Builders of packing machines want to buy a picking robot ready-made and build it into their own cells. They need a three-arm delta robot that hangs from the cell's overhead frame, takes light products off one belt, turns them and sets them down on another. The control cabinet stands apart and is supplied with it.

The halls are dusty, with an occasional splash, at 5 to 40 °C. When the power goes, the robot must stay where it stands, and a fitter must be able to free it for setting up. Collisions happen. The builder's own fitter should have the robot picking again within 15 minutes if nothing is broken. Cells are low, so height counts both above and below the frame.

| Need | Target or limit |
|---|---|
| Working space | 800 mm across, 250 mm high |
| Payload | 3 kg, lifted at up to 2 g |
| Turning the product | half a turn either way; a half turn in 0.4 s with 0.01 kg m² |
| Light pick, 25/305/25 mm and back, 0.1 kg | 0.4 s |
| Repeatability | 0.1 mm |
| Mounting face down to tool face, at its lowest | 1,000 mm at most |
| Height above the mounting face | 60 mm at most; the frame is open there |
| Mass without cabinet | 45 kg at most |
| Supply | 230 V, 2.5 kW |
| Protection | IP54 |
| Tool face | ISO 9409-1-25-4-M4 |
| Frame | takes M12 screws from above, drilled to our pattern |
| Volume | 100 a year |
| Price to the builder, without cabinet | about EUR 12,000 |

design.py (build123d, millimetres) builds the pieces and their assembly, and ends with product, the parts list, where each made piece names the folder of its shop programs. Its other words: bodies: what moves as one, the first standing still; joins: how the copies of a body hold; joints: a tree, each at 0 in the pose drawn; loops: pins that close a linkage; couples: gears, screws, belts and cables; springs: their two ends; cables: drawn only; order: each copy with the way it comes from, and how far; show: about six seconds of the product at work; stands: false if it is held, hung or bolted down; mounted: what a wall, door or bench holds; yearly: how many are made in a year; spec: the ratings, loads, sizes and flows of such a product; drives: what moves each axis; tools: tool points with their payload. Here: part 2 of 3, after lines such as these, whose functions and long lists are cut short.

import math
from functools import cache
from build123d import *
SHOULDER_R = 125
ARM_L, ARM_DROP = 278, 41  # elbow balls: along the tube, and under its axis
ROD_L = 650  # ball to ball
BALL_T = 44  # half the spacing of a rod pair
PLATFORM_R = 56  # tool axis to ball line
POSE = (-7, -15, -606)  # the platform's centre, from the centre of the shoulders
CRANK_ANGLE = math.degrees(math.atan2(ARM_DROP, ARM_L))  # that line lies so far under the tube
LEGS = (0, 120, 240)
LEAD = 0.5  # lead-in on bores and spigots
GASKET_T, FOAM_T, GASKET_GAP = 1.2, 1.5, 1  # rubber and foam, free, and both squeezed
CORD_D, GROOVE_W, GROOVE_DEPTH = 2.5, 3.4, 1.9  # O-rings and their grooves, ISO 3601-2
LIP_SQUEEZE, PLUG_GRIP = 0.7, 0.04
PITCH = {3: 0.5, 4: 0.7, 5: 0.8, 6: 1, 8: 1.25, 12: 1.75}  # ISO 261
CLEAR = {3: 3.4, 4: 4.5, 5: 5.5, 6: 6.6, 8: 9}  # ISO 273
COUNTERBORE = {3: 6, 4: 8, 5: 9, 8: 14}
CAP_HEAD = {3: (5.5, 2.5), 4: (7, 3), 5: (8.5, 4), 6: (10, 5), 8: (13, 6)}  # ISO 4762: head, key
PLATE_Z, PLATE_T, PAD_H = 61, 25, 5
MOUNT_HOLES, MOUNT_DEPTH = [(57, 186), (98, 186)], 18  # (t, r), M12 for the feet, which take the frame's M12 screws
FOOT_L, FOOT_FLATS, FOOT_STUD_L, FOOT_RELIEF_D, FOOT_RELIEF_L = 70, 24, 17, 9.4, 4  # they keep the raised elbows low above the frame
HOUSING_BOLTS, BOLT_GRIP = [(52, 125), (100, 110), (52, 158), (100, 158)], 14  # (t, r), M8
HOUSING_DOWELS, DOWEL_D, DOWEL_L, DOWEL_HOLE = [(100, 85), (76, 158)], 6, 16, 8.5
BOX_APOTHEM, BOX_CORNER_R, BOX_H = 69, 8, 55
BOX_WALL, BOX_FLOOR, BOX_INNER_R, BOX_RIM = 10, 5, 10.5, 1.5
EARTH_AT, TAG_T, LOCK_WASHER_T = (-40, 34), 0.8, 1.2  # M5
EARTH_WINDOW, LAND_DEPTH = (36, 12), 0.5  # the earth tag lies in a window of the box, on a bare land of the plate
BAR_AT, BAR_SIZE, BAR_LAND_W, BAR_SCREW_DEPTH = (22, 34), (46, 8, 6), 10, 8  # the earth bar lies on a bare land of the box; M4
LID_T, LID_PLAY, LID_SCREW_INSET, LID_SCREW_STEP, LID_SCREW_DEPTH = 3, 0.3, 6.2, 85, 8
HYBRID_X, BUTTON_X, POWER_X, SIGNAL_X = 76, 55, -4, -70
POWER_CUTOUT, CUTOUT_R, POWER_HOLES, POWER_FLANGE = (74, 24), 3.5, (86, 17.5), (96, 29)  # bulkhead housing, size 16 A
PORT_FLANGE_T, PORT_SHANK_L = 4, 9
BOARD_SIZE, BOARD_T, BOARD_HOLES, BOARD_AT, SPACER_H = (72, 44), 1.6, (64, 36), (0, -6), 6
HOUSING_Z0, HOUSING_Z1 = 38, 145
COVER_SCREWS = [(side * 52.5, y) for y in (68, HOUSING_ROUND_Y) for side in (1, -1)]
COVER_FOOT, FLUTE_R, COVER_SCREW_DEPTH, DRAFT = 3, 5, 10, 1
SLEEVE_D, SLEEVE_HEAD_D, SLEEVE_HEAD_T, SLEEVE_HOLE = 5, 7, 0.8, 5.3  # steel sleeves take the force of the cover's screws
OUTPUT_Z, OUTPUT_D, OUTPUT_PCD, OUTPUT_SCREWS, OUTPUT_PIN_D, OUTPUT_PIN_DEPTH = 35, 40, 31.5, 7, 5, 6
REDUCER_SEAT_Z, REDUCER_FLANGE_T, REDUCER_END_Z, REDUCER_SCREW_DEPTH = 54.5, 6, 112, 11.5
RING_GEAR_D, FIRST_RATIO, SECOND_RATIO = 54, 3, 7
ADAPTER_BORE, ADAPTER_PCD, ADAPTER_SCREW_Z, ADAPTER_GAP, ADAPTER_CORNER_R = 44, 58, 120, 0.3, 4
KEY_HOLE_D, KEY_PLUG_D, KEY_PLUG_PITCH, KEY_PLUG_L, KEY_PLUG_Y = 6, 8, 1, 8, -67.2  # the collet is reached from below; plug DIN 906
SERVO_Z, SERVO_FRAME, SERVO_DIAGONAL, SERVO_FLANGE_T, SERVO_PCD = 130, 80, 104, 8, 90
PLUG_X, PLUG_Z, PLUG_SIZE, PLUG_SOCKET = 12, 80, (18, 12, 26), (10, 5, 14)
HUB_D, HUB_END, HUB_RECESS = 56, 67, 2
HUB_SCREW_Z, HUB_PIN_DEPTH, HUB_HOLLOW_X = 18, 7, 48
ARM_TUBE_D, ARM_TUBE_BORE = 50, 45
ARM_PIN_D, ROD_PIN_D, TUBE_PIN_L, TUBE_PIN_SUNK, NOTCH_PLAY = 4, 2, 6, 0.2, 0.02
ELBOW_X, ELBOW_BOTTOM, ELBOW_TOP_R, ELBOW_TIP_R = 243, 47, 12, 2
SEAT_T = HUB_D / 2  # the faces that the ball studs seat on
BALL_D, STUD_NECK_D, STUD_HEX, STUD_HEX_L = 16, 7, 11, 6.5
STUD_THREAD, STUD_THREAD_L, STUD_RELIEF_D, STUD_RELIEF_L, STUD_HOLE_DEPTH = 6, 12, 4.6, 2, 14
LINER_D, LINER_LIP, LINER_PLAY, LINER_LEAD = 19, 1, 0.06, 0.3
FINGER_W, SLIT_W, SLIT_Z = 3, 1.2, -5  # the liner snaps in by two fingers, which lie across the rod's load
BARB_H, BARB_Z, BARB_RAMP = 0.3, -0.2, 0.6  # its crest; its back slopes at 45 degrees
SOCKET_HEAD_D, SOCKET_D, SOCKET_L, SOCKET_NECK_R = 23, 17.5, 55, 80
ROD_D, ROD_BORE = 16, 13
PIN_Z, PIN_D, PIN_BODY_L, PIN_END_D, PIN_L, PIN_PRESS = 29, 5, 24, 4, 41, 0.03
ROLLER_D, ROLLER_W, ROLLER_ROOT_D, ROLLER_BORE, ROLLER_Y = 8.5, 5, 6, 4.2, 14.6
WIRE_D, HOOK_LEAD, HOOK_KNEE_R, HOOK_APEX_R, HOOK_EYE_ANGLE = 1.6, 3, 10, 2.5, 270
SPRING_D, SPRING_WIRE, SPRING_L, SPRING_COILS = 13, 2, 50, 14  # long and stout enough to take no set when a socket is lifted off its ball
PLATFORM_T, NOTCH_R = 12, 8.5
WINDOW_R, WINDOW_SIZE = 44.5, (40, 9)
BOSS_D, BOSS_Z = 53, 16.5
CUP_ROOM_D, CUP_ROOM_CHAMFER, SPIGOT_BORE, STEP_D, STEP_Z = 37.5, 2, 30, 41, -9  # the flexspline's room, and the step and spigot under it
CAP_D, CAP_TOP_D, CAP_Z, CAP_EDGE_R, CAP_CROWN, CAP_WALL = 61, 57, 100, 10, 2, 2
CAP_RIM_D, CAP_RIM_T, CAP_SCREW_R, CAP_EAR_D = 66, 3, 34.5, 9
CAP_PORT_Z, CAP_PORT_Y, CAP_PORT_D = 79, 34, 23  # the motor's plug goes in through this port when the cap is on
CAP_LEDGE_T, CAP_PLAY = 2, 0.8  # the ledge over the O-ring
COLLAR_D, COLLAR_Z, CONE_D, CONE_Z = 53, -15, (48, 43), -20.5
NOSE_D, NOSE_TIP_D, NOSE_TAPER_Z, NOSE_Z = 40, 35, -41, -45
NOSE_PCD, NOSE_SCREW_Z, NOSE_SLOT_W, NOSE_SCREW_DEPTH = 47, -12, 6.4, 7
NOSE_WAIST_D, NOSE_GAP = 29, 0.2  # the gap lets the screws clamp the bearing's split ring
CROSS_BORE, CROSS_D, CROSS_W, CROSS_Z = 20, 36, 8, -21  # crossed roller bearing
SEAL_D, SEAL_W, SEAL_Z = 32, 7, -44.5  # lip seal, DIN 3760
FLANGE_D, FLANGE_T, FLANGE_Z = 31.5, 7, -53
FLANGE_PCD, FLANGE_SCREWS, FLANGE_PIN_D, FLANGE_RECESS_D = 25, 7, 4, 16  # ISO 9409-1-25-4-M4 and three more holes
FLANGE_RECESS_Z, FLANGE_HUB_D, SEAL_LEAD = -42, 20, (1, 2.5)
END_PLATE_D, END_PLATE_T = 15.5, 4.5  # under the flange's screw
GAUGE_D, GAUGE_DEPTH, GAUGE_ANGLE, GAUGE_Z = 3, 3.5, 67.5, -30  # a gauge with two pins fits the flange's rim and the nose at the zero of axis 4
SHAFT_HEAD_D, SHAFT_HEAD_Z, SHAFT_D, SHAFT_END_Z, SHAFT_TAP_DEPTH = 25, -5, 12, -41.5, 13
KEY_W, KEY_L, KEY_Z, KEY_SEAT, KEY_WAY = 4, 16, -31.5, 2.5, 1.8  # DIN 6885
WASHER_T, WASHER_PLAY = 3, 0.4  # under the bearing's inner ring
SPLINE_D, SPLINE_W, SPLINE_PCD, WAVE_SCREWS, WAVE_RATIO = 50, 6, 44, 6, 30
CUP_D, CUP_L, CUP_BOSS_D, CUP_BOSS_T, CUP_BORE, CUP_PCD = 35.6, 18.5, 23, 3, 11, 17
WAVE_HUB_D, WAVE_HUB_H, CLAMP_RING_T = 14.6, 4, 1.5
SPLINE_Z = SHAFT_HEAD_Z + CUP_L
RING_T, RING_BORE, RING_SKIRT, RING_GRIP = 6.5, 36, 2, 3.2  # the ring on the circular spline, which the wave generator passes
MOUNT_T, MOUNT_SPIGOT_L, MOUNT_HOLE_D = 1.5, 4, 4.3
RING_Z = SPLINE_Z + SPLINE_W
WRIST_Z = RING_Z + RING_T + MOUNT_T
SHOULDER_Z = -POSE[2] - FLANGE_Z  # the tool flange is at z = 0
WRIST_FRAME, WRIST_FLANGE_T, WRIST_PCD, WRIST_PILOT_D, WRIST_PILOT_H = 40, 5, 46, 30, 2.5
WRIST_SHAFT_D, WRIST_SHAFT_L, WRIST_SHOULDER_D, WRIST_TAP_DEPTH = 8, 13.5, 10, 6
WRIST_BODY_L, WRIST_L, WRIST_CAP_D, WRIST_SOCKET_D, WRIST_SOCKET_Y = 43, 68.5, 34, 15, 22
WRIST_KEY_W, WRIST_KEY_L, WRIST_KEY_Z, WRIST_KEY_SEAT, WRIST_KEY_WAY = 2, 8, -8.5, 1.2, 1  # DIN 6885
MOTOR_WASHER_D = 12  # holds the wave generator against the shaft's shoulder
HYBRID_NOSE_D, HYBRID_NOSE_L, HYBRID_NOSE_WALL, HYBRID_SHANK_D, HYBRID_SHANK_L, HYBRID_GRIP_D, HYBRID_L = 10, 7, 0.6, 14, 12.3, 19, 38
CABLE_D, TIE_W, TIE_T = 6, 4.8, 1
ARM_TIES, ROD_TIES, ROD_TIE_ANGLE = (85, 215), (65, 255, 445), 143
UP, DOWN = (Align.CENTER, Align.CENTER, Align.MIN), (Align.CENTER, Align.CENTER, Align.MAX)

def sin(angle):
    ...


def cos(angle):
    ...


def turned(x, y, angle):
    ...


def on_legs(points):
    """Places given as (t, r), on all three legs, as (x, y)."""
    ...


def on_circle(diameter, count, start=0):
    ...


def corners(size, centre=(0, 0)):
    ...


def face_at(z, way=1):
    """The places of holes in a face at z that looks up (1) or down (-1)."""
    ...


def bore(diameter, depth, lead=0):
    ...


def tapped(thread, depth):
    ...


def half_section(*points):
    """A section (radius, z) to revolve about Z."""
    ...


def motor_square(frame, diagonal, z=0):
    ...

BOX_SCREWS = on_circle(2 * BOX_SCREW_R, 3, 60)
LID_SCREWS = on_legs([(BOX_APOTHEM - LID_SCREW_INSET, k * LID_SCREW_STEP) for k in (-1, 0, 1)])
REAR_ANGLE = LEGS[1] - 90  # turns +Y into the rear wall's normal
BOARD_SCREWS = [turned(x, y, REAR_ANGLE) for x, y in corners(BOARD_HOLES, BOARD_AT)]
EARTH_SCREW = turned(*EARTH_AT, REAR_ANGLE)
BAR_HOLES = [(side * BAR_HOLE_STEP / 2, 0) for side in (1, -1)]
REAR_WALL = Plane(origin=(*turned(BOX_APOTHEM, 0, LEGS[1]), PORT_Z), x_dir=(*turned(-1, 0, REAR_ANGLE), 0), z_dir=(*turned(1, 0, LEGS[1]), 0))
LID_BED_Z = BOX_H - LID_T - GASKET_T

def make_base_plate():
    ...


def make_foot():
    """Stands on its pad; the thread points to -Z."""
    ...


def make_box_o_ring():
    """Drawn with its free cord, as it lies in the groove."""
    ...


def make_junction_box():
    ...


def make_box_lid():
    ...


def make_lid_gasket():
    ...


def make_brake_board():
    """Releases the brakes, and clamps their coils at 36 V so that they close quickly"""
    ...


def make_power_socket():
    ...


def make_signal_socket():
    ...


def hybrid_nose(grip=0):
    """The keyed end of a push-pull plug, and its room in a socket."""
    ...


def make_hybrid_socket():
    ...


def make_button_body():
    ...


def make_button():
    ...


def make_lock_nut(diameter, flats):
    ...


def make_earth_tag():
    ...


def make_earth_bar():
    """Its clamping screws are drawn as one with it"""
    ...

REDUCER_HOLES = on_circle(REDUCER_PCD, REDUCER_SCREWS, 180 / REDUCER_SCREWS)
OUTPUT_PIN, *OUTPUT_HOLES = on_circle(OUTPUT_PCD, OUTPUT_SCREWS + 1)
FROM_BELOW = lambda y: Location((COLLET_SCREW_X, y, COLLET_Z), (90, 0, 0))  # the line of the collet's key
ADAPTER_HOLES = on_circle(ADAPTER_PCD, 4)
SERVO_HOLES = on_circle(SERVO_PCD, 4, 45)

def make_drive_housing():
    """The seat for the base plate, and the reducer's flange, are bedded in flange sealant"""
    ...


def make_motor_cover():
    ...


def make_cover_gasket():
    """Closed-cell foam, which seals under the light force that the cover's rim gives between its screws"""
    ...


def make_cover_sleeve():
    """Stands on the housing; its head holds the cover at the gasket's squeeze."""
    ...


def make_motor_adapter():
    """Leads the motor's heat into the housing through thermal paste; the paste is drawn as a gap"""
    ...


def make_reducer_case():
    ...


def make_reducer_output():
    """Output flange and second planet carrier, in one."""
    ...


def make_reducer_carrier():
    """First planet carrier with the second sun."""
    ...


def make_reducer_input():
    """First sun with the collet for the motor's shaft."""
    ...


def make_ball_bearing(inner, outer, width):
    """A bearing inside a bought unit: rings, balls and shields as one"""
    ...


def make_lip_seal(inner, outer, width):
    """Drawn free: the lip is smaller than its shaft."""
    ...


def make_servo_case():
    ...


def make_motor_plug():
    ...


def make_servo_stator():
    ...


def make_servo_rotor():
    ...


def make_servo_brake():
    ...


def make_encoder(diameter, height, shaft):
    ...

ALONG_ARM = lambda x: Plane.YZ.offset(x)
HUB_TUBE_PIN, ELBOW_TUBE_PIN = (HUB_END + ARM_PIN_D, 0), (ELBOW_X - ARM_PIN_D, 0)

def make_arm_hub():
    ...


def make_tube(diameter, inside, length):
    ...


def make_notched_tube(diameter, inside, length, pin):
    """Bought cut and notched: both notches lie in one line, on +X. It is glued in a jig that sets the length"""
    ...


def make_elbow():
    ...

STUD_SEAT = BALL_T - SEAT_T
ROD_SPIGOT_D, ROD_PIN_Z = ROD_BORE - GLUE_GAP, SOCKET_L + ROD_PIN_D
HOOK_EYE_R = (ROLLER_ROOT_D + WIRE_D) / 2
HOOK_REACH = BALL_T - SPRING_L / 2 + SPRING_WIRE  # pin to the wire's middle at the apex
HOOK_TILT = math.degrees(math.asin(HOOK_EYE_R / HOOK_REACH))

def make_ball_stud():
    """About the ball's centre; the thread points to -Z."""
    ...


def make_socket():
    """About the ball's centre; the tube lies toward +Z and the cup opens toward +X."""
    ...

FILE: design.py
def liner_slits():
    """The slits beside the two fingers, with draft."""
    with BuildPart() as slits:
        with BuildSketch(Plane.XZ):
            with Locations(*[(side * (FINGER_W + SLIT_W) / 2, LINER_LIP) for side in (1, -1)]):
                Trapezoid(SLIT_W, LINER_LIP - SLIT_Z, 90 - DRAFT, rotation=180, align=(Align.CENTER, Align.MIN))
        extrude(amount=LINER_D, both=True)
    return slits.part


def make_liner():
    """Opens toward +Z; the fingers lie on Y."""
    inner, outer = (BALL_D + LINER_PLAY) / 2, LINER_D / 2
    ramp = (math.sqrt(outer**2 - (BARB_Z - BARB_RAMP) ** 2), BARB_Z - BARB_RAMP)
    with BuildPart() as barbs:
        revolve(half_section(ramp, (outer + BARB_H, BARB_Z), (outer, BARB_Z + BARB_H), (outer - 1, BARB_Z + BARB_H), (outer - 1, ramp[1])), Axis.Z)
        Box(FINGER_W + SLIT_W, 2 * LINER_D, LINER_D, mode=Mode.INTERSECT)
    with BuildPart() as liner:
        with BuildSketch(Plane.XZ):
            with BuildLine():
                ThreePointArc((0, -outer), turned(outer, 0, -45), (outer, 0))
                Polyline((outer, 0), (outer, LINER_LIP), (inner + LINER_LEAD, LINER_LIP), (inner, LINER_LIP - LINER_LEAD), (inner, 0))
                ThreePointArc((inner, 0), turned(inner, 0, -45), (0, -inner))
                Line((0, -inner), (0, -outer))
            make_face()
        revolve(axis=Axis.Z)
        add(barbs.part)
        add(liner_slits(), mode=Mode.SUBTRACT)
    return liner.part


def pin_profile():
    body, end, a, b = (PIN_D + PIN_PRESS) / 2, PIN_END_D / 2, PIN_BODY_L / 2, PIN_L / 2
    half = [(0, b), (end - LEAD, b), (end, b - LEAD), (end, a), (body - 0.15, a), (body, a - LEAD)]
    return half + [(r, -z) for r, z in reversed(half)]


def make_anchor_pin():
    with BuildPart() as pin:
        revolve(half_section(*pin_profile()), Axis.Z)
    return pin.part


def roller_blank():
    with BuildPart() as roller:
        Cylinder(ROLLER_D / 2, ROLLER_W)
        with BuildSketch(Plane.XZ):  # the wire's groove
            with Locations((ROLLER_ROOT_D / 2 + WIRE_D / 2 + 2.1, 0)):
                SlotCenterToCenter(4, WIRE_D + 0.2)
        revolve(axis=Axis.Z, mode=Mode.SUBTRACT)
    return roller.part


def make_roller():
    with BuildPart() as roller:
        add(roller_blank())
        Hole(ROLLER_BORE / 2)
    return roller.part


@cache
def hook_leg():
    """The angle at which a leg of the hook leans in, and its straight length."""
    run, swing = HOOK_REACH * cos(HOOK_TILT) - HOOK_LEAD - HOOK_APEX_R, HOOK_KNEE_R - HOOK_APEX_R
    rise = ROLLER_Y - HOOK_KNEE_R
    straight = math.sqrt(run**2 + rise**2 - swing**2)
    return math.degrees(math.atan2(rise, run) + math.atan2(swing, straight)), straight


def make_hook():
    """About its pin, which lies along Y; the apex points to +X."""
    lean, straight = hook_leg()
    vee = Plane(origin=(HOOK_EYE_R * sin(HOOK_TILT), 0, HOOK_EYE_R * cos(HOOK_TILT)), x_dir=(cos(HOOK_TILT), 0, -sin(HOOK_TILT)), z_dir=(sin(HOOK_TILT), 0, cos(HOOK_TILT)))
    eye = lambda y, angle: (HOOK_EYE_R * sin(HOOK_TILT - angle), y, HOOK_EYE_R * cos(HOOK_TILT - angle))
    knee = (HOOK_LEAD + HOOK_KNEE_R * sin(lean), ROLLER_Y - HOOK_KNEE_R * (1 - cos(lean)))
    apex = (knee[0] + straight * cos(lean), knee[1] - straight * sin(lean))
    with BuildPart() as hook:
        with BuildLine() as wire:
            for side in (1, -1):
                at = lambda s, y: vee.from_local_coords((s, side * y, 0))
                ThreePointArc(*(eye(side * ROLLER_Y, angle) for angle in (HOOK_EYE_ANGLE, HOOK_EYE_ANGLE / 2, 0)))
                Line(at(0, ROLLER_Y), at(HOOK_LEAD, ROLLER_Y))
                TangentArc(at(HOOK_LEAD, ROLLER_Y), at(*knee), tangent=vee.x_dir)
                Line(at(*knee), at(*apex))
            ThreePointArc(at(*apex), (HOOK_REACH, 0, 0), at(apex[0], -apex[1]))
        path = wire.wire()
        with BuildSketch(Plane(path @ 0, z_dir=path % 0)):
            Circle(WIRE_D / 2)
        sweep(path=path)
    return hook.part


def make_spring():
    """An extension spring with an eye at each end, hooked into the hooks' apexes; drawn as a tube"""
    return make_tube(SPRING_D, SPRING_D - 2 * SPRING_WIRE, SPRING_L)


def make_cable_tie(tube):
    """Round a tube, and round the cable that lies along it on +X."""
    with BuildPart() as tie:
        with BuildSketch():
            Circle(tube / 2 + TIE_T)
            with Locations((tie_reach(tube), 0)):
                Circle(CABLE_D / 2 + 0.2 + TIE_T)
                Circle(CABLE_D / 2 + 0.2, mode=Mode.SUBTRACT)
            Circle(tube / 2, mode=Mode.SUBTRACT)
        extrude(amount=TIE_W / 2, both=True)
    return tie.part


def tie_reach(tube):
    return tube / 2 + TIE_T + CABLE_D / 2 + 0.2


# ================================================================ platform and axis 4
NOSE_HOLES = on_circle(NOSE_PCD, 4)
FLANGE_PIN, *FLANGE_HOLES = on_circle(FLANGE_PCD, FLANGE_SCREWS + 1)
WRIST_HOLES = on_circle(WRIST_PCD, 4, 45)
SPLINE_HOLES = on_circle(SPLINE_PCD, WAVE_SCREWS)
CUP_HOLES = on_circle(CUP_PCD, WAVE_SCREWS)
CAP_HOLES = on_legs([(0, CAP_SCREW_R)])
CAP_PORT = Location((0, CAP_PORT_Y, CAP_PORT_Z), (-90, 0, 0))
DECK = PLATFORM_T / 2
CROSS_TOP, NOSE_TOP, FLANGE_TOP = CROSS_Z + CROSS_W, -DECK - NOSE_GAP, CROSS_Z - WASHER_T
FIT, GEAR_FIT = 0.02, 0.01  # off a spigot, and off the two (g5 in H6) that centre the flexspline in the circular spline
SPLINE_SCREW_DEPTH, CAP_SCREW_DEPTH, CUP_SCREW_DEPTH = 8, 7, 4.5
NOSE_RECESS_D, NOSE_RECESS_Z = STEP_D + 2 * NOSE_GAP, STEP_Z - 2 * NOSE_GAP
GAUGE_HOLE = lambda diameter, z: Rot(0, 0, GAUGE_ANGLE) * Location((diameter / 2, 0, z), (0, 90, 0))
NOSE_GAUGE, FLANGE_GAUGE = GAUGE_HOLE(NOSE_D, GAUGE_Z), GAUGE_HOLE(FLANGE_D, FLANGE_Z + FLANGE_T / 2)


def platform_outline():
    with BuildSketch() as outline:
        with PolarLocations(0, 3, -90):
            Rectangle(PLATFORM_R + DECK, 2 * SEAT_T, align=(Align.MIN, Align.CENTER))
        fillet(outline.vertices().sort_by_distance((0, 0, 0))[:3], NOTCH_R)
    return outline.sketch


def stud_seats(radius):
    """The seats of one ball pair, each looking at its ball."""
    return [Location((side * SEAT_T, -radius, 0), (0, side * 90, 0)) for side in (1, -1)]


def platform_bore():
    """The circular spline's seat, the flexspline's room and the output shaft's way, as (radius, z)."""
    seat, room = SPLINE_D / 2, CUP_ROOM_D / 2
    return [(seat + 0.3, BOSS_Z), (seat, BOSS_Z - 0.3), (seat, SPLINE_Z), (room, SPLINE_Z), (room, CUP_ROOM_CHAMFER - DECK), (room - CUP_ROOM_CHAMFER, -DECK), (SPIGOT_BORE / 2, -DECK), (SPIGOT_BORE / 2, CROSS_TOP)]


def make_platform():
    with BuildPart() as platform:
        extrude(platform_outline(), DECK, both=True)
        for leg in LEGS:  # a round bar between each pair of studs
            with BuildSketch(Plane.YZ.rotated((0, 0, leg))):
                with Locations((-PLATFORM_R, 0)):
                    Rectangle(PLATFORM_T, 2 * PLATFORM_T, align=(Align.MAX, Align.CENTER))
                    Circle(DECK, mode=Mode.SUBTRACT)
            extrude(amount=SEAT_T + 1, both=True, mode=Mode.SUBTRACT)
        Cylinder(BOSS_D / 2, BOSS_Z, align=UP)
        chamfer(platform.edges().group_by(Axis.Z)[-1], LEAD)
        Cylinder(STEP_D / 2, -STEP_Z, align=DOWN)
        Cylinder((CROSS_D - GEAR_FIT) / 2, -CROSS_TOP, align=DOWN)  # centres the nose and clamps the bearing
        chamfer(platform.edges().group_by(Axis.Z)[0], 0.3)
        revolve(half_section((0, BOSS_Z), *platform_bore(), (0, CROSS_TOP)), Axis.Z, mode=Mode.SUBTRACT)
        with BuildSketch():
            with PolarLocations(WINDOW_R, 3, -90):
                SlotOverall(*WINDOW_SIZE, rotation=90)
        extrude(amount=DECK, both=True, mode=Mode.SUBTRACT)
        with face_at(SPLINE_Z)(SPLINE_HOLES):
            tapped(3, SPLINE_SCREW_DEPTH)
        with face_at(DECK)(CAP_HOLES):
            tapped(3, CAP_SCREW_DEPTH)
        with face_at(-DECK, -1)(NOSE_HOLES):
            tapped(3, NOSE_SCREW_DEPTH)
        with Locations(*[Rot(0, 0, leg) * seat for leg in LEGS for seat in stud_seats(PLATFORM_R)]):
            tapped(STUD_THREAD, STUD_HOLE_DEPTH)
    return platform.part


def nose_bore():
    """The recess for the platform's step, and the seat of its spigot and of the bearing, as (radius, z)."""
    recess, cross = NOSE_RECESS_D / 2, CROSS_D / 2
    return [(recess, NOSE_TOP), (recess, NOSE_RECESS_Z), (cross + 0.3, NOSE_RECESS_Z), (cross, NOSE_RECESS_Z - 0.3), (cross, CROSS_Z), (NOSE_WAIST_D / 2, CROSS_Z)]


def make_nose():
    """Its gap to the platform is filled with flange sealant"""
    seal, waist, seal_top = SEAL_D / 2, NOSE_WAIST_D / 2, SEAL_Z + SEAL_W
    with BuildPart() as nose:
        revolve(half_section((COLLAR_D / 2, NOSE_TOP), (COLLAR_D / 2, COLLAR_Z), (CONE_D[0] / 2, COLLAR_Z), (CONE_D[1] / 2, CONE_Z), (NOSE_D / 2, CONE_Z), (NOSE_D / 2, NOSE_TAPER_Z),
                             (NOSE_TIP_D / 2, NOSE_Z), (seal + 0.3, NOSE_Z), (seal, NOSE_Z + LEAD), (seal, seal_top), (waist, seal_top), *nose_bore()[::-1]), Axis.Z)
        with face_at(NOSE_TOP)(NOSE_HOLES):
            bore(CLEAR[3], NOSE_TOP - NOSE_SCREW_Z)
        with BuildSketch(Plane.XY.offset(NOSE_SCREW_Z)):  # seats for the screws' heads
            with PolarLocations(NOSE_PCD / 2 + 5, 4):
                SlotCenterToCenter(10, NOSE_SLOT_W)
        extrude(amount=CONE_Z - NOSE_SCREW_Z, mode=Mode.SUBTRACT)
        with Locations(NOSE_GAUGE):
            bore(GAUGE_D, GAUGE_DEPTH)
    return nose.part


def make_output_shaft():
    head, journal, r, pilot, step = SHAFT_HEAD_D / 2, CROSS_BORE / 2, (SHAFT_D - FIT) / 2, (CUP_BORE - GEAR_FIT) / 2, CROSS_Z + 0.5
    with BuildPart() as shaft:
        revolve(half_section((0, SHAFT_HEAD_Z + 2), (pilot - 0.3, SHAFT_HEAD_Z + 2), (pilot, SHAFT_HEAD_Z + 1.7), (pilot, SHAFT_HEAD_Z), (CUP_BOSS_D / 2, SHAFT_HEAD_Z), (CUP_BOSS_D / 2, SHAFT_HEAD_Z - 1), (head, SHAFT_HEAD_Z - 1),
                             (head, CROSS_TOP), (journal, CROSS_TOP), (journal, step + LEAD), (journal - LEAD, step), (r, step), (r, SHAFT_END_Z + LEAD), (r - LEAD, SHAFT_END_Z), (0, SHAFT_END_Z)), Axis.Z)
        with face_at(SHAFT_HEAD_Z)(CUP_HOLES):
            tapped(3, CUP_SCREW_DEPTH)
        with face_at(SHAFT_END_Z, -1)([(0, 0)]):
            tapped(5, SHAFT_TAP_DEPTH)
        with BuildSketch(Plane.YZ.offset(SHAFT_D / 2 - KEY_SEAT)):
            with Locations((0, KEY_Z)):
                SlotOverall(KEY_L, KEY_W, rotation=90)
        extrude(amount=KEY_SEAT, mode=Mode.SUBTRACT)
    return shaft.part


def make_tool_flange():
    r, hub, top, back, recess, inner = FLANGE_D / 2, FLANGE_HUB_D / 2, FLANGE_TOP, FLANGE_Z + FLANGE_T, FLANGE_RECESS_D / 2, SHAFT_D / 2
    with BuildPart() as flange:
        revolve(half_section((recess + LEAD, FLANGE_Z), (r - LEAD, FLANGE_Z), (r, FLANGE_Z + LEAD), (r, back), (hub, back), (hub, top - SEAL_LEAD[1]), (hub - SEAL_LEAD[0], top), (inner + LEAD, top), (inner, top - LEAD),
                             (inner, FLANGE_RECESS_Z), (recess, FLANGE_RECESS_Z), (recess, FLANGE_Z + LEAD)), Axis.Z)
        with face_at(back)(FLANGE_HOLES):
            bore(4, FLANGE_T)
        with face_at(back)([FLANGE_PIN]):
            bore(FLANGE_PIN_D, FLANGE_T)
        with Locations(FLANGE_GAUGE):
            bore(GAUGE_D, GAUGE_DEPTH)
        with Locations((0, 0, top)):
            Box(inner + KEY_WAY, KEY_W, top - FLANGE_RECESS_Z, align=(Align.MIN, Align.CENTER, Align.MAX), mode=Mode.SUBTRACT)
    return flange.part


def make_bearing_washer():
    """Passes over the key, and takes the flange's thrust to the bearing's inner ring"""
    with BuildPart() as washer:
        with BuildSketch():
            Circle(SHAFT_HEAD_D / 2)
            Circle((SHAFT_D + WASHER_PLAY) / 2, mode=Mode.SUBTRACT)
            Rectangle(SHAFT_D / 2 + KEY_WAY + WASHER_PLAY, KEY_W + WASHER_PLAY, align=(Align.MIN, Align.CENTER), mode=Mode.SUBTRACT)
        extrude(amount=WASHER_T)
    return washer.part


def make_flange_washer():
    """Thick enough to carry the screw's force over the flange's bore"""
    with BuildPart() as washer:
        Cylinder(END_PLATE_D / 2, END_PLATE_T, align=UP)
        chamfer(washer.edges().group_by(Axis.Z)[-1], 0.3)
        with face_at(END_PLATE_T)([(0, 0)]):
            CounterSinkHole(CLEAR[5] / 2, 2.24 * 5 / 2, counter_sink_angle=90)  # ISO 10642
    return washer.part


def make_motor_shaft_washer():
    return make_tube(MOTOR_WASHER_D, CLEAR[3], WASHER_T)


def make_key(width, length):
    with BuildPart() as key:
        with BuildSketch():
            SlotOverall(length, width)
        extrude(amount=width)
        chamfer(key.faces().sort_by(Axis.Z)[0].edges() + key.faces().sort_by(Axis.Z)[-1].edges(), 0.2)
    return key.part


def make_clamp_ring():
    """Spreads the screws' force over the flexspline's boss"""
    with BuildPart() as ring:
        with BuildSketch():
            Circle(CUP_BOSS_D / 2)
            Circle(CUP_BORE / 2, mode=Mode.SUBTRACT)
            with Locations(*CUP_HOLES):
                Circle(CLEAR[3] / 2, mode=Mode.SUBTRACT)
        extrude(amount=CLAMP_RING_T)
    return ring.part


def spline_ring_bore():
    """The skirt that centres on the circular spline, and the bore, eased beside the flexspline, as (radius, z)."""
    seat, inner, skirt = SPLINE_D / 2, RING_BORE / 2, RING_Z - RING_SKIRT
    return [(seat + 0.3, skirt), (seat, skirt + 0.3), (seat, RING_Z), (inner + 2 * LEAD, RING_Z), (inner, RING_Z + 2 * LEAD)]


def make_spline_ring():
    r, inner, skirt, top = BOSS_D / 2, RING_BORE / 2, RING_Z - RING_SKIRT, RING_Z + RING_T
    with BuildPart() as ring:
        revolve(half_section(*spline_ring_bore(), (inner, top - 0.3), (inner + 0.3, top), (r, top), (r, skirt)), Axis.Z)
        with face_at(top)(SPLINE_HOLES):
            bore(CLEAR[3], RING_T)
            bore(COUNTERBORE[3], RING_T - RING_GRIP)
        with face_at(top)(WRIST_HOLES):
            bore(4, RING_T)
    return ring.part


def make_motor_mount():
    """Goes on the motor's pilot before the wave generator, and centres the motor in the spline ring."""
    r, spigot, pilot, under = BOSS_D / 2, (RING_BORE - FIT) / 2, WRIST_PILOT_D / 2, WRIST_Z - MOUNT_T
    end = under - MOUNT_SPIGOT_L
    with BuildPart() as mount:
        revolve(half_section((pilot, end), (spigot - LEAD, end), (spigot, end + LEAD), (spigot, under), (r, under), (r, WRIST_Z), (pilot + LEAD, WRIST_Z), (pilot, WRIST_Z - LEAD)), Axis.Z)
        with face_at(WRIST_Z)(WRIST_HOLES):
            bore(MOUNT_HOLE_D, MOUNT_T)
    return mount.part


def cap_body(wall=0):
    top = CAP_Z - wall
    with BuildPart() as body:
        with BuildSketch(Plane.XZ) as section:
            with BuildLine():
                Polyline((0, top), (0, DECK), (CAP_D / 2 - wall, DECK), (CAP_TOP_D / 2 - wall, top - 2 * CAP_CROWN))
                TangentArc((0, top), (CAP_TOP_D / 2 - wall, top - 2 * CAP_CROWN), tangent=(1, 0))
            make_face()
            fillet(section.vertices().sort_by_distance((CAP_TOP_D / 2, top, 0))[0], CAP_EDGE_R - wall)
        revolve(axis=Axis.Z)
    return body.part


def make_motor_cap():
    with BuildPart() as cap:
        add(cap_body())
        with BuildSketch(Plane.XY.offset(DECK)):
            Circle(CAP_RIM_D / 2)
            with Locations(*CAP_HOLES):
                Circle(CAP_EAR_D / 2)
        extrude(amount=CAP_RIM_T)
        with Locations(CAP_PORT):  # an O-ring seals the port on the plug's shank, whose grip keeps it in
            Cylinder(CAP_PORT_D / 2, CAP_PORT_Y / 2, align=DOWN)
            bore(HYBRID_SHANK_D + CAP_PLAY, CAP_PORT_Y / 2)
            bore(HYBRID_SHANK_D + 2 * GROOVE_DEPTH, GROOVE_W, LEAD)
        add(cap_body(CAP_WALL), mode=Mode.SUBTRACT)
        with BuildSketch(Plane.XY.offset(DECK + GROOVE_W)):  # keeps the O-ring down and centres the cap
            Circle((CAP_D - CAP_WALL) / 2)
            Circle((BOSS_D + CAP_PLAY) / 2, mode=Mode.SUBTRACT)
        extrude(amount=CAP_LEDGE_T)
        with face_at(DECK, -1)([(0, 0)]):
            bore(BOSS_D + 2 * GROOVE_DEPTH, GROOVE_W, 2 * LEAD)
        with face_at(DECK + CAP_RIM_T)(CAP_HOLES):
            bore(CLEAR[3], CAP_RIM_T)
    return cap.part


def make_cross_ring(outer):
    """A ring of the crossed roller bearing; the rollers are one ridge on the inner ring"""
    pitch, roller, mid = 13.85, 2.1, CROSS_W / 2
    edge, gap = (CROSS_D / 2, 0.25) if outer else (CROSS_BORE / 2, -0.25)
    track = pitch + max(gap, 0)
    with BuildPart() as ring:
        revolve(half_section((edge, 0), (pitch + gap, 0), (pitch + gap, mid - roller - 0.3), (track, mid - roller), (track + roller, mid), (track, mid + roller), (pitch + gap, mid + roller + 0.3), (pitch + gap, CROSS_W), (edge, CROSS_W)), Axis.Z)
    return ring.part


def make_circular_spline():
    with BuildPart() as ring:
        Cylinder(SPLINE_D / 2, SPLINE_W, align=UP)
        chamfer(ring.edges().filter_by(GeomType.CIRCLE), 0.3)
        Hole(CUP_D / 2)
        with Locations(*SPLINE_HOLES):
            Hole(CLEAR[3] / 2)
    return ring.part


def make_flexspline():
    r, wall, low, boss = CUP_D / 2 - 0.12, 0.35, -CUP_L, CUP_BOSS_D / 2
    with BuildPart() as cup:
        revolve(half_section((CUP_BORE / 2, low), (boss, low), (boss, low + 0.2), (r - 1.3, low + 0.2), (r - 0.15, low + 1.3), (r - 0.15, -wall), (r, 0), (r, SPLINE_W), (r - 0.5, SPLINE_W), (r - 0.5, low + 1.5),
                             (r - 1.5, low + 0.2 + wall), (boss, low + 0.2 + wall), (boss, low + CUP_BOSS_T), (CUP_BORE / 2, low + CUP_BOSS_T)), Axis.Z)
        with face_at(low + CUP_BOSS_T)(CUP_HOLES):
            bore(CLEAR[3], CUP_BOSS_T)
    return cup.part


def make_wave_generator():
    """Ordered with its Oldham coupling, bored and keywayed for the motor's shaft. Hub, coupling, cam and bearing are drawn round and as one"""
    r, hub, shaft, cam, top = CUP_D / 2 - 0.72, WAVE_HUB_D / 2, WRIST_SHAFT_D / 2, SPLINE_W - 0.3, SPLINE_W + WAVE_HUB_H
    with BuildPart() as plug:
        revolve(half_section((shaft, 0), (r, 0), (r, cam), (r - 1.2, cam), (r - 1.2, cam - 1.5), (r - 3.2, cam - 1.5), (r - 3.2, cam), (hub, cam), (hub, top), (shaft, top)), Axis.Z)
        Box(shaft + WRIST_KEY_WAY, WRIST_KEY_W, top, align=(Align.MIN, Align.CENTER, Align.MIN), mode=Mode.SUBTRACT)
    return plug.part


WRIST_SOCKET = Location((0, WRIST_SOCKET_Y, CAP_PORT_Z - WRIST_Z), (-90, 0, 0))  # stays inside the cap's bore


def make_wrist_servo_case():
    with BuildPart() as case:
        extrude(motor_square(WRIST_FRAME, BOSS_D), WRIST_BODY_L)
        with BuildSketch(Plane.XY.offset(WRIST_FLANGE_T)):  # flutes for the screws
            with PolarLocations(WRIST_PCD / 2 + 5, 4, 45):
                SlotCenterToCenter(10, 9)
        extrude(amount=WRIST_BODY_L, mode=Mode.SUBTRACT)
        Cylinder(WRIST_PILOT_D / 2, WRIST_PILOT_H, align=DOWN)
        Cylinder(WRIST_CAP_D / 2, WRIST_L, align=UP)
        chamfer(case.edges().group_by(Axis.Z)[-1], 1.5)
        with Locations(WRIST_SOCKET):
            Cylinder(WRIST_SOCKET_D / 2, WRIST_SOCKET_Y / 2, align=DOWN)
            add(hybrid_nose(), mode=Mode.SUBTRACT)
        revolve(half_section((0, -WRIST_PILOT_H), (5.05, -WRIST_PILOT_H), (5.05, 6), (17.5, 6), (17.5, 37), (3.05, 37), (3.05, 45), (12, 45), (12, WRIST_L - 2), (0, WRIST_L - 2)), Axis.Z, mode=Mode.SUBTRACT)
        with face_at(WRIST_FLANGE_T)(WRIST_HOLES):
            bore(CLEAR[4], WRIST_FLANGE_T)
    return case.part


def make_wrist_servo_rotor():
    r, shoulder, hub_top = WRIST_SHAFT_D / 2, WRIST_SHOULDER_D / 2, RING_Z + WAVE_HUB_H - WRIST_Z
    with BuildPart() as rotor:
        revolve(half_section((0, -WRIST_SHAFT_L), (r - LEAD, -WRIST_SHAFT_L), (r, LEAD - WRIST_SHAFT_L), (r, hub_top), (shoulder, hub_top), (shoulder, 6.1), (6.5, 6.1), (6.5, 11), (9.5, 11), (9.5, 32), (5, 32), (5, 36.9),
                             (3, 36.9), (3, 53), (0, 53)), Axis.Z)
        with face_at(-WRIST_SHAFT_L, -1)([(0, 0)]):
            tapped(3, WRIST_TAP_DEPTH)
        with BuildSketch(Plane.YZ.offset(r - WRIST_KEY_SEAT)):
            with Locations((0, WRIST_KEY_Z)):
                SlotOverall(WRIST_KEY_L, WRIST_KEY_W, rotation=90)
        extrude(amount=WRIST_KEY_SEAT, mode=Mode.SUBTRACT)
    return rotor.part


def make_wrist_plug():
    """About its socket's mouth. Its nose is a thin sleeve round the contacts, and a pull on the grip frees its latch; contacts and latch are left out"""
    shank, grip = HYBRID_SHANK_D / 2, HYBRID_GRIP_D / 2
    with BuildPart() as plug:
        revolve(half_section((0, 0), (shank - 2 * LEAD, 0), (shank, 4 * LEAD), (shank, HYBRID_SHANK_L), (grip, HYBRID_SHANK_L), (grip, HYBRID_L - 10), (CABLE_D / 2 + 2, HYBRID_L), (0, HYBRID_L)), Axis.Z)
        add(hybrid_nose(PLUG_GRIP))
        with face_at(-HYBRID_NOSE_L, -1)([(0, 0)]):
            bore(HYBRID_NOSE_D - 2 * HYBRID_NOSE_WALL, HYBRID_NOSE_L)
    return plug.part


# ================================================================ standard parts
def make_cap_screw(thread, length):
    """Class 12.9. Those of the covers, the cap, the lid and the earth go in dry. All other screws, studs and plugs take threadlocker, which also seals those that pass a wall; it has no join here"""
    head, key = CAP_HEAD[thread]
    with BuildPart() as screw:
        Cylinder(head / 2, thread, align=UP)
        chamfer(screw.edges().sort_by(Axis.Z)[-1], thread / 10)
        Cylinder(thread / 2, length, align=DOWN)
        with BuildSketch(Plane.XY.offset(thread)):
            RegularPolygon(key / 2, 6, major_radius=False)
        extrude(amount=-0.55 * thread, mode=Mode.SUBTRACT)
    return screw.part


def make_countersunk_screw(thread, length):
    with BuildPart() as screw:
        revolve(half_section((0, 0), (1.12 * thread, 0), (thread / 2, -0.62 * thread), (thread / 2, -length), (0, -length)), Axis.Z)
        with BuildSketch():
            RegularPolygon(thread / 3, 6, major_radius=False)
        extrude(amount=-0.4 * thread, mode=Mode.SUBTRACT)
    return screw.part


def make_key_plug():
    """DIN 906; its thread tapers 1 in 16"""
    with BuildPart() as plug:
        Cylinder(KEY_PLUG_D / 2, KEY_PLUG_L, align=DOWN)
        chamfer(plug.edges().filter_by(GeomType.CIRCLE), 0.6 * KEY_PLUG_PITCH)
        with BuildSketch():
            RegularPolygon(KEY_PLUG_D / 4, 6, major_radius=False)
        extrude(amount=-KEY_PLUG_L / 2, mode=Mode.SUBTRACT)
    return plug.part


def make_lock_washer():
    """DIN 127 B for M5, pressed flat."""
    with BuildPart() as washer:
        Cylinder(9.2 / 2, LOCK_WASHER_T, align=UP)
        Hole(5.6 / 2)
        with Locations(Location((9.2 / 2, 0, LOCK_WASHER_T / 2), (30, 0, 0))):
            Box(9.2 / 2, 0.3, 4 * LOCK_WASHER_T, mode=Mode.SUBTRACT)
    return washer.part


def make_o_ring(seat):
    """Drawn with its free cord, in the middle of its groove."""
    with BuildPart() as ring:
        Torus((seat + GROOVE_DEPTH) / 2, CORD_D / 2)
    return ring.part


def make_dowel(diameter, length):
    """Tolerance m6: tight in the aluminium's reamed hole, drawn at size"""
    with BuildPart() as dowel:
        Cylinder(diameter / 2, length, align=UP)
        chamfer(dowel.edges().filter_by(GeomType.CIRCLE), diameter / 10)
    return dowel.part


def shoulder_angle(centre, leg):
    """How far under level that leg's tube points when the platform's centre is there."""
    t, y = turned(centre[0], centre[1], -leg)
    out, down, crank = -y + PLATFORM_R - SHOULDER_R, -centre[2], math.hypot(ARM_L, ARM_DROP)
    span = math.hypot(out, down)
    return math.degrees(math.atan2(down, out) - math.acos((crank**2 + span**2 + t**2 - ROD_L**2) / (2 * crank * span))) - CRANK_ANGLE


def point(place, x=0, y=0, z=0):
    return [round(v, 4) for v in (place * Pos(x, y, z)).position]


def way(place, x=0, y=0, z=1):
    return [round(v, 6) for v in ((place * Pos(x, y, z)).position - place.position).normalized()]


def at(place, points, z, facing=1):
    """Screws at those points, with their heads toward +Z (1) or -Z (-1) of the place."""
    return [place * Location((x, y, z), (0 if facing > 0 else 180, 0, 0)) for x, y in points]


ANGLES = [shoulder_angle(POSE, leg) for leg in LEGS]
PLATE = Pos(0, 0, SHOULDER_Z + PLATE_Z)
BOX = PLATE * Pos(0, 0, PLATE_T)
PORTS = BOX * REAR_WALL.location
BOARD = BOX * Rot(0, 0, REAR_ANGLE) * Pos(*BOARD_AT, BOX_FLOOR + SPACER_H)
EARTH = BOX * Pos(*EARTH_SCREW, -LAND_DEPTH) * Rot(0, 0, REAR_ANGLE)
EARTH_BAR = BOX * Rot(0, 0, REAR_ANGLE) * Pos(*BAR_AT, BOX_FLOOR - LAND_DEPTH)
DRIVES = [Rot(0, 0, leg) * Pos(0, -SHOULDER_R, SHOULDER_Z) * Plane.YZ.location for leg in LEGS]
SERVOS = [drive * Pos(0, 0, SERVO_Z) for drive in DRIVES]
COVERS = [drive * Pos(0, 0, HOUSING_Z1 + GASKET_GAP) for drive in DRIVES]
ARMS = [drive * Rot(0, 0, 180 + angle) for drive, angle in zip(DRIVES, ANGLES)]
PLATFORM = Pos(POSE[0], POSE[1], SHOULDER_Z + POSE[2])
SPLINE = PLATFORM * Pos(0, 0, SPLINE_Z)
WRIST = PLATFORM * Pos(0, 0, WRIST_Z)
ELBOW_STUDS = [place for arm in ARMS for side in (1, -1) for place in at(arm, [(ARM_L, ARM_DROP)], side * BALL_T, side)]
PLATFORM_STUDS = [PLATFORM * Rot(0, 0, leg) * seat * Pos(0, 0, STUD_SEAT) for leg in LEGS for seat in stud_seats(PLATFORM_R)]


def socket_place(stud, other):
    along, inward = (other.position - stud.position).normalized(), Vector(way(stud, z=-1))
    return Plane(stud.position, x_dir=inward - along * inward.dot(along), z_dir=along).location


RODS = [socket_place(top, low) for top, low in zip(ELBOW_STUDS, PLATFORM_STUDS)]
SOCKETS = RODS + [socket_place(low, top) for top, low in zip(ELBOW_STUDS, PLATFORM_STUDS)]  # six at the elbows, six at the platform
PINS = [socket * Pos(0, 0, PIN_Z) for socket in SOCKETS]
HOOKS = [Plane(pin.position, x_dir=way(stud, z=-1), z_dir=Vector(way(stud, z=-1)).cross(Vector(way(pin, 0, 1, 0)))).location for pin, stud in zip(PINS, ELBOW_STUDS + PLATFORM_STUDS)]
SPRINGS = [hook * Pos(BALL_T - SPRING_L / 2, 0, 0) * Rot(0, 90, 0) for hook in HOOKS[::2]]
CABLE_ARM, CABLE_ROD = 2, 5  # the rear left arm and its far rod carry the cable of axis 4
ARM_TIE_PLACES = [ARMS[CABLE_ARM] * ALONG_ARM(x).location * Rot(0, 0, 180) for x in ARM_TIES]
ROD_TIE_PLACES = [RODS[CABLE_ROD] * Pos(0, 0, z) * Rot(0, 0, ROD_TIE_ANGLE) for z in ROD_TIES]
WRIST_PLUGS = [WRIST * WRIST_SOCKET, PORTS * Pos(HYBRID_X, 0, PORT_FLANGE_T)]
ARM_PINS = [arm * Pos(*centre, ARM_TUBE_D / 2 - TUBE_PIN_SUNK - TUBE_PIN_L) for arm in ARMS for centre in (HUB_TUBE_PIN, ELBOW_TUBE_PIN)]
ROD_PINS = [socket * Location((ROD_D / 2 - TUBE_PIN_SUNK - TUBE_PIN_L, 0, ROD_PIN_Z), (0, 90, 0)) for socket in SOCKETS]
PLUGS = [servo * Pos(side * PLUG_X, SERVO_FRAME / 2, PLUG_Z) for servo in SERVOS for side in (1, -1)]

if __name__ == "__main__":
    housing, cover, cover_gasket, adapter, hub, elbow = make_drive_housing(), make_motor_cover(), make_cover_gasket(), make_motor_adapter(), make_arm_hub(), make_elbow()
    reducer_case, reducer_output, reducer_carrier, reducer_input = make_reducer_case(), make_reducer_output(), make_reducer_carrier(), make_reducer_input()
    output_bearing, input_bearing, reducer_seal = make_ball_bearing(OUTPUT_D, RING_GEAR_D, 9), make_ball_bearing(30, 42, 7), make_lip_seal(OUTPUT_D, 52, 5)
    servo_case, stator, rotor, brake, encoder = make_servo_case(), make_servo_stator(), make_servo_rotor(), make_servo_brake(), make_encoder(44, 18, 9)
    front_bearing, rear_bearing, plug = make_ball_bearing(20, 42, 12), make_ball_bearing(15, 32, 9), make_motor_plug()
    arm_tube, rod = make_notched_tube(ARM_TUBE_D, ARM_TUBE_BORE, ELBOW_X - HUB_END, ARM_PIN_D), make_notched_tube(ROD_D, ROD_BORE, ROD_L - 2 * SOCKET_L, ROD_PIN_D)
    stud, socket, liner, pin, roller, hook, spring = make_ball_stud(), make_socket(), make_liner(), make_anchor_pin(), make_roller(), make_hook(), make_spring()
    wrist_plug, sleeve, spacer, arm_tie, rod_tie = make_wrist_plug(), make_cover_sleeve(), make_tube(6, 3.2, SPACER_H), make_cable_tie(ARM_TUBE_D), make_cable_tie(ROD_D)
    housing_dowel, hub_dowel, arm_pin, rod_pin = make_dowel(DOWEL_D, DOWEL_L), make_dowel(OUTPUT_PIN_D, 12), make_dowel(ARM_PIN_D, TUBE_PIN_L), make_dowel(ROD_PIN_D, TUBE_PIN_L)
    screw, lid_screw, key_plug, foot = cache(make_cap_screw), make_countersunk_screw(3, 10), make_key_plug(), make_foot()
    assembly = Compound(children=[
        PLATE * make_base_plate(),  # Base plate-1
        *[place * foot for place in at(PLATE, on_legs(MOUNT_HOLES), PLATE_T + PAD_H)],  # Foot
        BOX * make_junction_box(),  # Junction box-1
        BOX * Pos(0, 0, GROOVE_DEPTH / 2) * make_box_o_ring(),  # Box O-ring-1
        BOX * Pos(0, 0, LID_BED_Z) * make_lid_gasket(),  # Lid gasket-1
        BOX * Pos(0, 0, BOX_H - LID_T) * make_box_lid(),  # Box lid-1
        *[place * lid_screw for place in at(BOX, LID_SCREWS, BOX_H)],  # Lid screw
        *[place * screw(5, 12) for place in at(BOX, BOX_SCREWS, BOX_FLOOR)],  # Box screw
        EARTH * make_earth_tag(),  # Earth tag-1
        EARTH * Pos(0, 0, TAG_T) * make_lock_washer(),  # Earth washer-1
        EARTH * Pos(0, 0, TAG_T + LOCK_WASHER_T) * screw(5, 12),  # Earth screw-1
        EARTH_BAR * make_earth_bar(),  # Earth bar-1
        *[place * screw(4, 16) for place in at(EARTH_BAR, BAR_HOLES, BAR_SIZE[2])],  # Earth bar screw
        BOARD * make_brake_board(),  # Brake board-1
        *[place * spacer for place in at(BOX, BOARD_SCREWS, BOX_FLOOR)],  # Board spacer
        *[place * screw(3, 12) for place in at(BOARD, corners(BOARD_HOLES), BOARD_T)],  # Board screw
        PORTS * Pos(POWER_X, 0) * make_power_socket(),  # Power socket-1
        *[place * screw(3, 12) for place in at(PORTS, corners(POWER_HOLES, (POWER_X, 0)), 4)],  # Power socket screw
        PORTS * Pos(SIGNAL_X, 0) * make_signal_socket(),  # Encoder socket-1
        PORTS * Pos(BUTTON_X, 0) * make_button_body(),  # Release button body-1
        PORTS * Pos(BUTTON_X, 0, 2.3) * make_button(),  # Release button-1
        PORTS * Pos(BUTTON_X, 0, -BOX_WALL) * make_lock_nut(16, 18),  # Release button nut-1
        PORTS * Pos(HYBRID_X, 0) * make_hybrid_socket(),  # Wrist socket-1
        *[place * wrist_plug for place in WRIST_PLUGS],  # Wrist plug
        *[drive * housing for drive in DRIVES],  # Drive housing
        *[place * screw(8, 25) for place in at(PLATE, on_legs(HOUSING_BOLTS), BOLT_GRIP)],  # Housing bolt
        *[place * housing_dowel for place in at(PLATE, on_legs(HOUSING_DOWELS), -DOWEL_L / 2)],  # Housing dowel
        *[drive * reducer_case for drive in DRIVES],  # Reducer case
        *[arm * reducer_output for arm in ARMS],  # Reducer output
        *[drive * reducer_carrier for drive in DRIVES],  # Reducer carrier
        *[drive * reducer_input for drive in DRIVES],  # Reducer input
        *[drive * Pos(0, 0, z) * output_bearing for drive in DRIVES for z in (45.9, 76.1)],  # Reducer output bearing
        *[drive * Pos(0, 0, 102) * input_bearing for drive in DRIVES],  # Reducer input bearing
        *[drive * Pos(0, 0, HOUSING_Z0 + 1) * reducer_seal for drive in DRIVES],  # Reducer seal
        *[place * screw(4, 16) for drive in DRIVES for place in at(drive, REDUCER_HOLES, REDUCER_SEAT_Z + REDUCER_FLANGE_T)],  # Reducer screw
        *[drive * FROM_BELOW(-4) * screw(5, 12) for drive in DRIVES],  # Collet screw
        *[drive * FROM_BELOW(KEY_PLUG_Y) * key_plug for drive in DRIVES],  # Key plug
        *[drive * adapter for drive in DRIVES],  # Motor adapter
        *[place * screw(5, 16) for drive in DRIVES for place in at(drive, ADAPTER_HOLES, ADAPTER_SCREW_Z)],  # Adapter screw
        *[servo * servo_case for servo in SERVOS],  # Servo case
        *[servo * stator for servo in SERVOS],  # Servo stator
        *[servo * rotor for servo in SERVOS],  # Servo rotor
        *[servo * front_bearing for servo in SERVOS],  # Servo front bearing
        *[servo * Pos(0, 0, 62) * rear_bearing for servo in SERVOS],  # Servo rear bearing
        *[servo * brake for servo in SERVOS],  # Servo brake
        *[servo * Pos(0, 0, 100) * encoder for servo in SERVOS],  # Servo encoder
        *[place * screw(6, 20) for servo in SERVOS for place in at(servo, SERVO_HOLES, SERVO_FLANGE_T)],  # Servo screw
        *[place * plug for place in PLUGS[::2]],  # Power plug
        *[place * plug for place in PLUGS[1::2]],  # Encoder plug
        *[place * Pos(0, 0, -(FOAM_T + GASKET_GAP) / 2) * cover_gasket for place in COVERS],  # Cover gasket
        *[place * cover for place in COVERS],  # Motor cover
        *[place * sleeve for seat in COVERS for place in at(seat, COVER_SCREWS, COVER_FOOT)],  # Cover sleeve
        *[place * screw(3, 12) for seat in COVERS for place in at(seat, COVER_SCREWS, COVER_FOOT + SLEEVE_HEAD_T)],  # Cover screw
        *[arm * hub for arm in ARMS],  # Arm hub
        *[place * screw(5, 25) for arm in ARMS for place in at(arm, OUTPUT_HOLES, HUB_SCREW_Z, -1)],  # Hub screw
        *[arm * Pos(*OUTPUT_PIN, OUTPUT_Z - HUB_PIN_DEPTH + LEAD) * hub_dowel for arm in ARMS],  # Hub dowel
        *[arm * ALONG_ARM(HUB_END).location * Rot(0, 0, 90) * arm_tube for arm in ARMS],  # Arm tube
        *[place * arm_pin for place in ARM_PINS],  # Arm pin
        *[arm * elbow for arm in ARMS],  # Elbow
        *[place * stud for place in ELBOW_STUDS + PLATFORM_STUDS],  # Ball stud
        *[place * Pos(0, 0, SOCKET_L) * rod for place in RODS],  # Rod
        *[place * socket for place in SOCKETS],  # Socket
        *[place * rod_pin for place in ROD_PINS],  # Rod pin
        *[place * Rot(0, 90, 0) * liner for place in SOCKETS],  # Liner
        *[place * Rot(90, 0, 0) * pin for place in PINS],  # Anchor pin
        *[place * Pos(0, side * ROLLER_Y, 0) * Rot(90, 0, 0) * roller for place in HOOKS for side in (1, -1)],  # Roller
        *[place * hook for place in HOOKS],  # Hook
        *[place * spring for place in SPRINGS],  # Spring
        *[place * arm_tie for place in ARM_TIE_PLACES],  # Arm cable tie
        *[place * rod_tie for place in ROD_TIE_PLACES],  # Rod cable tie
        PLATFORM * make_platform(),  # Platform-1
        PLATFORM * make_nose(),  # Nose-1
        *[place * screw(3, 12) for place in at(PLATFORM, NOSE_HOLES, NOSE_SCREW_Z, -1)],  # Nose screw
        PLATFORM * Pos(0, 0, CROSS_Z) * make_cross_ring(True),  # Cross roller outer ring-1
        PLATFORM * Pos(0, 0, CROSS_Z) * make_cross_ring(False),  # Cross roller inner ring-1
        PLATFORM * Pos(0, 0, SEAL_Z) * make_lip_seal(FLANGE_HUB_D, SEAL_D, SEAL_W),  # Lip seal-1
        PLATFORM * make_output_shaft(),  # Output shaft-1
        PLATFORM * Location((SHAFT_D / 2 - KEY_SEAT, 0, KEY_Z), (0, 90, 0)) * make_key(KEY_W, KEY_L),  # Key-1
        PLATFORM * Pos(0, 0, FLANGE_TOP) * make_bearing_washer(),  # Bearing washer-1
        PLATFORM * make_tool_flange(),  # Tool flange-1
        PLATFORM * Location((0, 0, FLANGE_RECESS_Z), (180, 0, 0)) * make_flange_washer(),  # Flange washer-1
        PLATFORM * Location((0, 0, FLANGE_RECESS_Z - END_PLATE_T), (180, 0, 0)) * make_countersunk_screw(5, 16),  # Flange screw-1
        SPLINE * make_circular_spline(),  # Circular spline-1
        SPLINE * make_flexspline(),  # Flexspline-1
        SPLINE * make_wave_generator(),  # Wave generator-1
        WRIST * Location((WRIST_SHAFT_D / 2 - WRIST_KEY_SEAT, 0, WRIST_KEY_Z), (0, 90, 0)) * make_key(WRIST_KEY_W, WRIST_KEY_L),  # Motor key-1
        SPLINE * Pos(0, 0, -WASHER_T) * make_motor_shaft_washer(),  # Motor shaft washer-1
        SPLINE * Location((0, 0, -WASHER_T), (180, 0, 0)) * screw(3, 8),  # Motor shaft screw-1
        PLATFORM * make_spline_ring(),  # Spline ring-1
        *[place * screw(3, 16) for place in at(PLATFORM, SPLINE_HOLES, RING_Z + RING_GRIP)],  # Spline screw
        PLATFORM * Pos(0, 0, SHAFT_HEAD_Z + CUP_BOSS_T) * make_clamp_ring(),  # Clamp ring-1
        *[place * screw(3, 8) for place in at(PLATFORM, CUP_HOLES, SHAFT_HEAD_Z + CUP_BOSS_T + CLAMP_RING_T)],  # Flexspline screw
        PLATFORM * make_motor_mount(),  # Motor mount-1
        WRIST * make_wrist_servo_case(),  # Wrist servo case-1
        WRIST * Pos(0, 0, 8) * make_tube(35, 20, 27),  # Wrist servo stator-1
        WRIST * make_wrist_servo_rotor(),  # Wrist servo rotor-1
        WRIST * Pos(0, 0, 45) * make_encoder(23, 13, 6),  # Wrist servo encoder-1
        *[place * screw(4, 12) for place in at(WRIST, WRIST_HOLES, WRIST_FLANGE_T)],  # Wrist servo screw
        PLATFORM * Pos(0, 0, DECK + GROOVE_W / 2) * make_o_ring(BOSS_D),  # Cap O-ring-1
        PLATFORM * make_motor_cap(),  # Motor cap-1
        PLATFORM * CAP_PORT * Pos(0, 0, -GROOVE_W / 2) * make_o_ring(HYBRID_SHANK_D),  # Port O-ring-1
        *[place * screw(3, 8) for place in at(PLATFORM, CAP_HOLES, DECK + CAP_RIM_T)],  # Cap screw
    ])

# ================================================================ product
X, Y, Z, MINUS_Y, MINUS_Z = [1, 0, 0], [0, 1, 0], [0, 0, 1], [0, -1, 0], [0, 0, -1]
RATIO = FIRST_RATIO * SECOND_RATIO
REDUCER = f"planetary reducer, size 64, flange output, two stages, {RATIO} to 1, 60 N m rated, 180 peak, 3 arcmin"
SERVO = "AC servo motor 80 mm, 230 V 750 W, 2.39 N m, 3000 rpm, with 24 V brake 3.2 N m and 23-bit absolute encoder"
WRIST_SERVO = "AC servo motor 40 mm, 230 V 100 W, 0.32 N m, 3000 rpm rated and 6000 top, with keyed shaft, oil seal and 23-bit absolute encoder"
WAVE_SET = f"strain wave reducer, cup component set 14, {WAVE_RATIO} to 1, 4 N m, with Oldham coupling, bore {WRIST_SHAFT_D} keyed"
CROSS_ROLLER = "crossed roller bearing 20 x 36 x 8, split outer ring, 3.1 kN"
BUTTON = "sealed push button M16, momentary, 24 V 3 A, IP65"
ALUMINIUM, BLACK, SCREW_BLACK = "aluminium 6061-T6", "#1b1b1d paint", "blackened steel"


def copies(name, index=0, count=1):
    """The index-th set of count copies."""
    return [f"{name}-{index * count + k + 1}" for k in range(count)]


def made(folder, material, finish, **more):
    return {"folder": folder, "material": material, "finish": finish, **more}


def bought(name, material, finish, grams, **more):
    return {"bought": name, "material": material, "finish": finish, "grams": grams, **more}


def thread(diameter, place, depth, male=False, pitch=None):
    return {"male": male, "d": diameter, "pitch": pitch or PITCH[diameter], "from": point(place), "to": point(place, z=-depth)}


def put(names, place=Location(), direction=(0, 0, 1), travel=40):
    return {"put": names, "from": way(place, *direction), "travel": travel}


HERE = Location()
PIECES = {
    "Base plate": made("base_plate", "structural steel S355", "#111113 paint", threads=[thread(12, place, MOUNT_DEPTH) for place in at(HERE, on_legs(MOUNT_HOLES), PLATE_T + PAD_H)]),
    "Foot": made("foot", "alloy steel 42CrMo4", "zinc steel", threads=[thread(12, Pos(0, 0, -FOOT_RELIEF_L), FOOT_STUD_L - FOOT_RELIEF_L, True)]),
    "Junction box": made("junction_box", ALUMINIUM, "#111113 paint"),
    "Box lid": made("box_lid", "aluminium 5052-H32", "#111113 paint"),
    "Lid gasket": made("lid_gasket", "rubber NBR", "black rubber"),
    "Brake board": made("brake_board", "FR4", "green plastic"),
    "Drive housing": made("drive_housing", ALUMINIUM, "#111113 paint"),
    "Motor adapter": made("motor_adapter", ALUMINIUM, "aluminium"),
    "Motor cover": made("motor_cover", "ABS V0", "white plastic"),
    "Cover gasket": made("cover_gasket", "foam", "black rubber"),
    "Arm hub": made("arm_hub", ALUMINIUM, "bright aluminium"),
    "Elbow": made("elbow", ALUMINIUM, BLACK, threads=[thread(STUD_THREAD, place, STUD_HOLE_DEPTH) for side in (1, -1) for place in at(HERE, [(ARM_L, ARM_DROP)], side * SEAT_T, side)]),
    "Ball stud": made("ball_stud", "stainless steel 420", "polished stainless steel", threads=[thread(STUD_THREAD, Pos(0, 0, -STUD_SEAT - STUD_RELIEF_L), STUD_THREAD_L - STUD_RELIEF_L, True)]),
    "Socket": made("socket", ALUMINIUM, "bright aluminium"),
    "Liner": made("liner", "acetal (POM)", "white plastic"),
    "Anchor pin": made("anchor_pin", "stainless steel 303", "stainless steel"),
    "Roller": made("roller", "acetal (POM)", "white plastic"),
    "Hook": made("hook", "stainless spring steel 301", "stainless steel", flexible=True),
    "Spring": made("spring", "stainless spring steel 301", "stainless steel"),
    "Platform": made("platform", ALUMINIUM, BLACK, threads=[thread(STUD_THREAD, Rot(0, 0, leg) * seat, STUD_HOLE_DEPTH) for leg in LEGS for seat in stud_seats(PLATFORM_R)]),
    "Nose": made("nose", ALUMINIUM, BLACK),
    "Output shaft": made("output_shaft", "alloy steel 42CrMo4", "bright steel"),
    "Tool flange": made("tool_flange", "alloy steel 42CrMo4", "blackened steel"),
    "Bearing washer": made("bearing_washer", "alloy steel 42CrMo4", "bright steel"),
    "Flange washer": made("flange_washer", "alloy steel 42CrMo4", "blackened steel"),
    "Motor shaft washer": made("motor_shaft_washer", "alloy steel 42CrMo4", "bright steel"),
    "Spline ring": made("spline_ring", ALUMINIUM, "aluminium"),
    "Clamp ring": made("clamp_ring", "stainless steel 304", "stainless steel"),
    "Motor mount": made("motor_mount", ALUMINIUM, "aluminium"),
    "Motor cap": made("motor_cap", "PA12", "gloss black paint"),
    "Arm tube": bought(f"woven carbon fibre tube {ARM_TUBE_D} x {ARM_TUBE_BORE}, cut to {ELBOW_X - HUB_END} and notched", "carbon fibre", "#202123 plastic", 102),
    "Rod": bought(f"woven carbon fibre tube {ROD_D} x {ROD_BORE}, cut to {ROD_L - 2 * SOCKET_L} and notched", "carbon fibre", "#202123 plastic", 57),
    "Reducer case": bought(REDUCER, "alloy steel", "grey steel", 1020, threads=[thread(5, place, 10) for place in at(HERE, ADAPTER_HOLES, REDUCER_END_Z)]),
    "Reducer output": bought(REDUCER, "alloy steel", "bright steel", 560, threads=[thread(5, place, 10) for place in at(HERE, OUTPUT_HOLES, OUTPUT_Z, -1)]),
    "Reducer carrier": bought(REDUCER, "alloy steel", "bright steel", 145),
    "Reducer input": bought(REDUCER, "alloy steel", "bright steel", 150, threads=[thread(5, FROM_BELOW(0.5), 11)]),
    "Reducer output bearing": bought(REDUCER, "bearing steel", "ground steel", 60),
    "Reducer input bearing": bought(REDUCER, "bearing steel", "ground steel", 26),
    "Reducer seal": bought(REDUCER, "rubber", "black rubber", 6),
    "Servo case": bought(SERVO, "aluminium", "black paint", 720),
    "Servo stator": bought(SERVO, "electrical steel and copper", "copper", 850),
    "Servo rotor": bought(SERVO, "steel", "bright steel", 600),
    "Servo front bearing": bought(SERVO, "bearing steel", "ground steel", 69),
    "Servo rear bearing": bought(SERVO, "bearing steel", "ground steel", 30),
    "Servo brake": bought(SERVO, "steel", "zinc steel", 540),
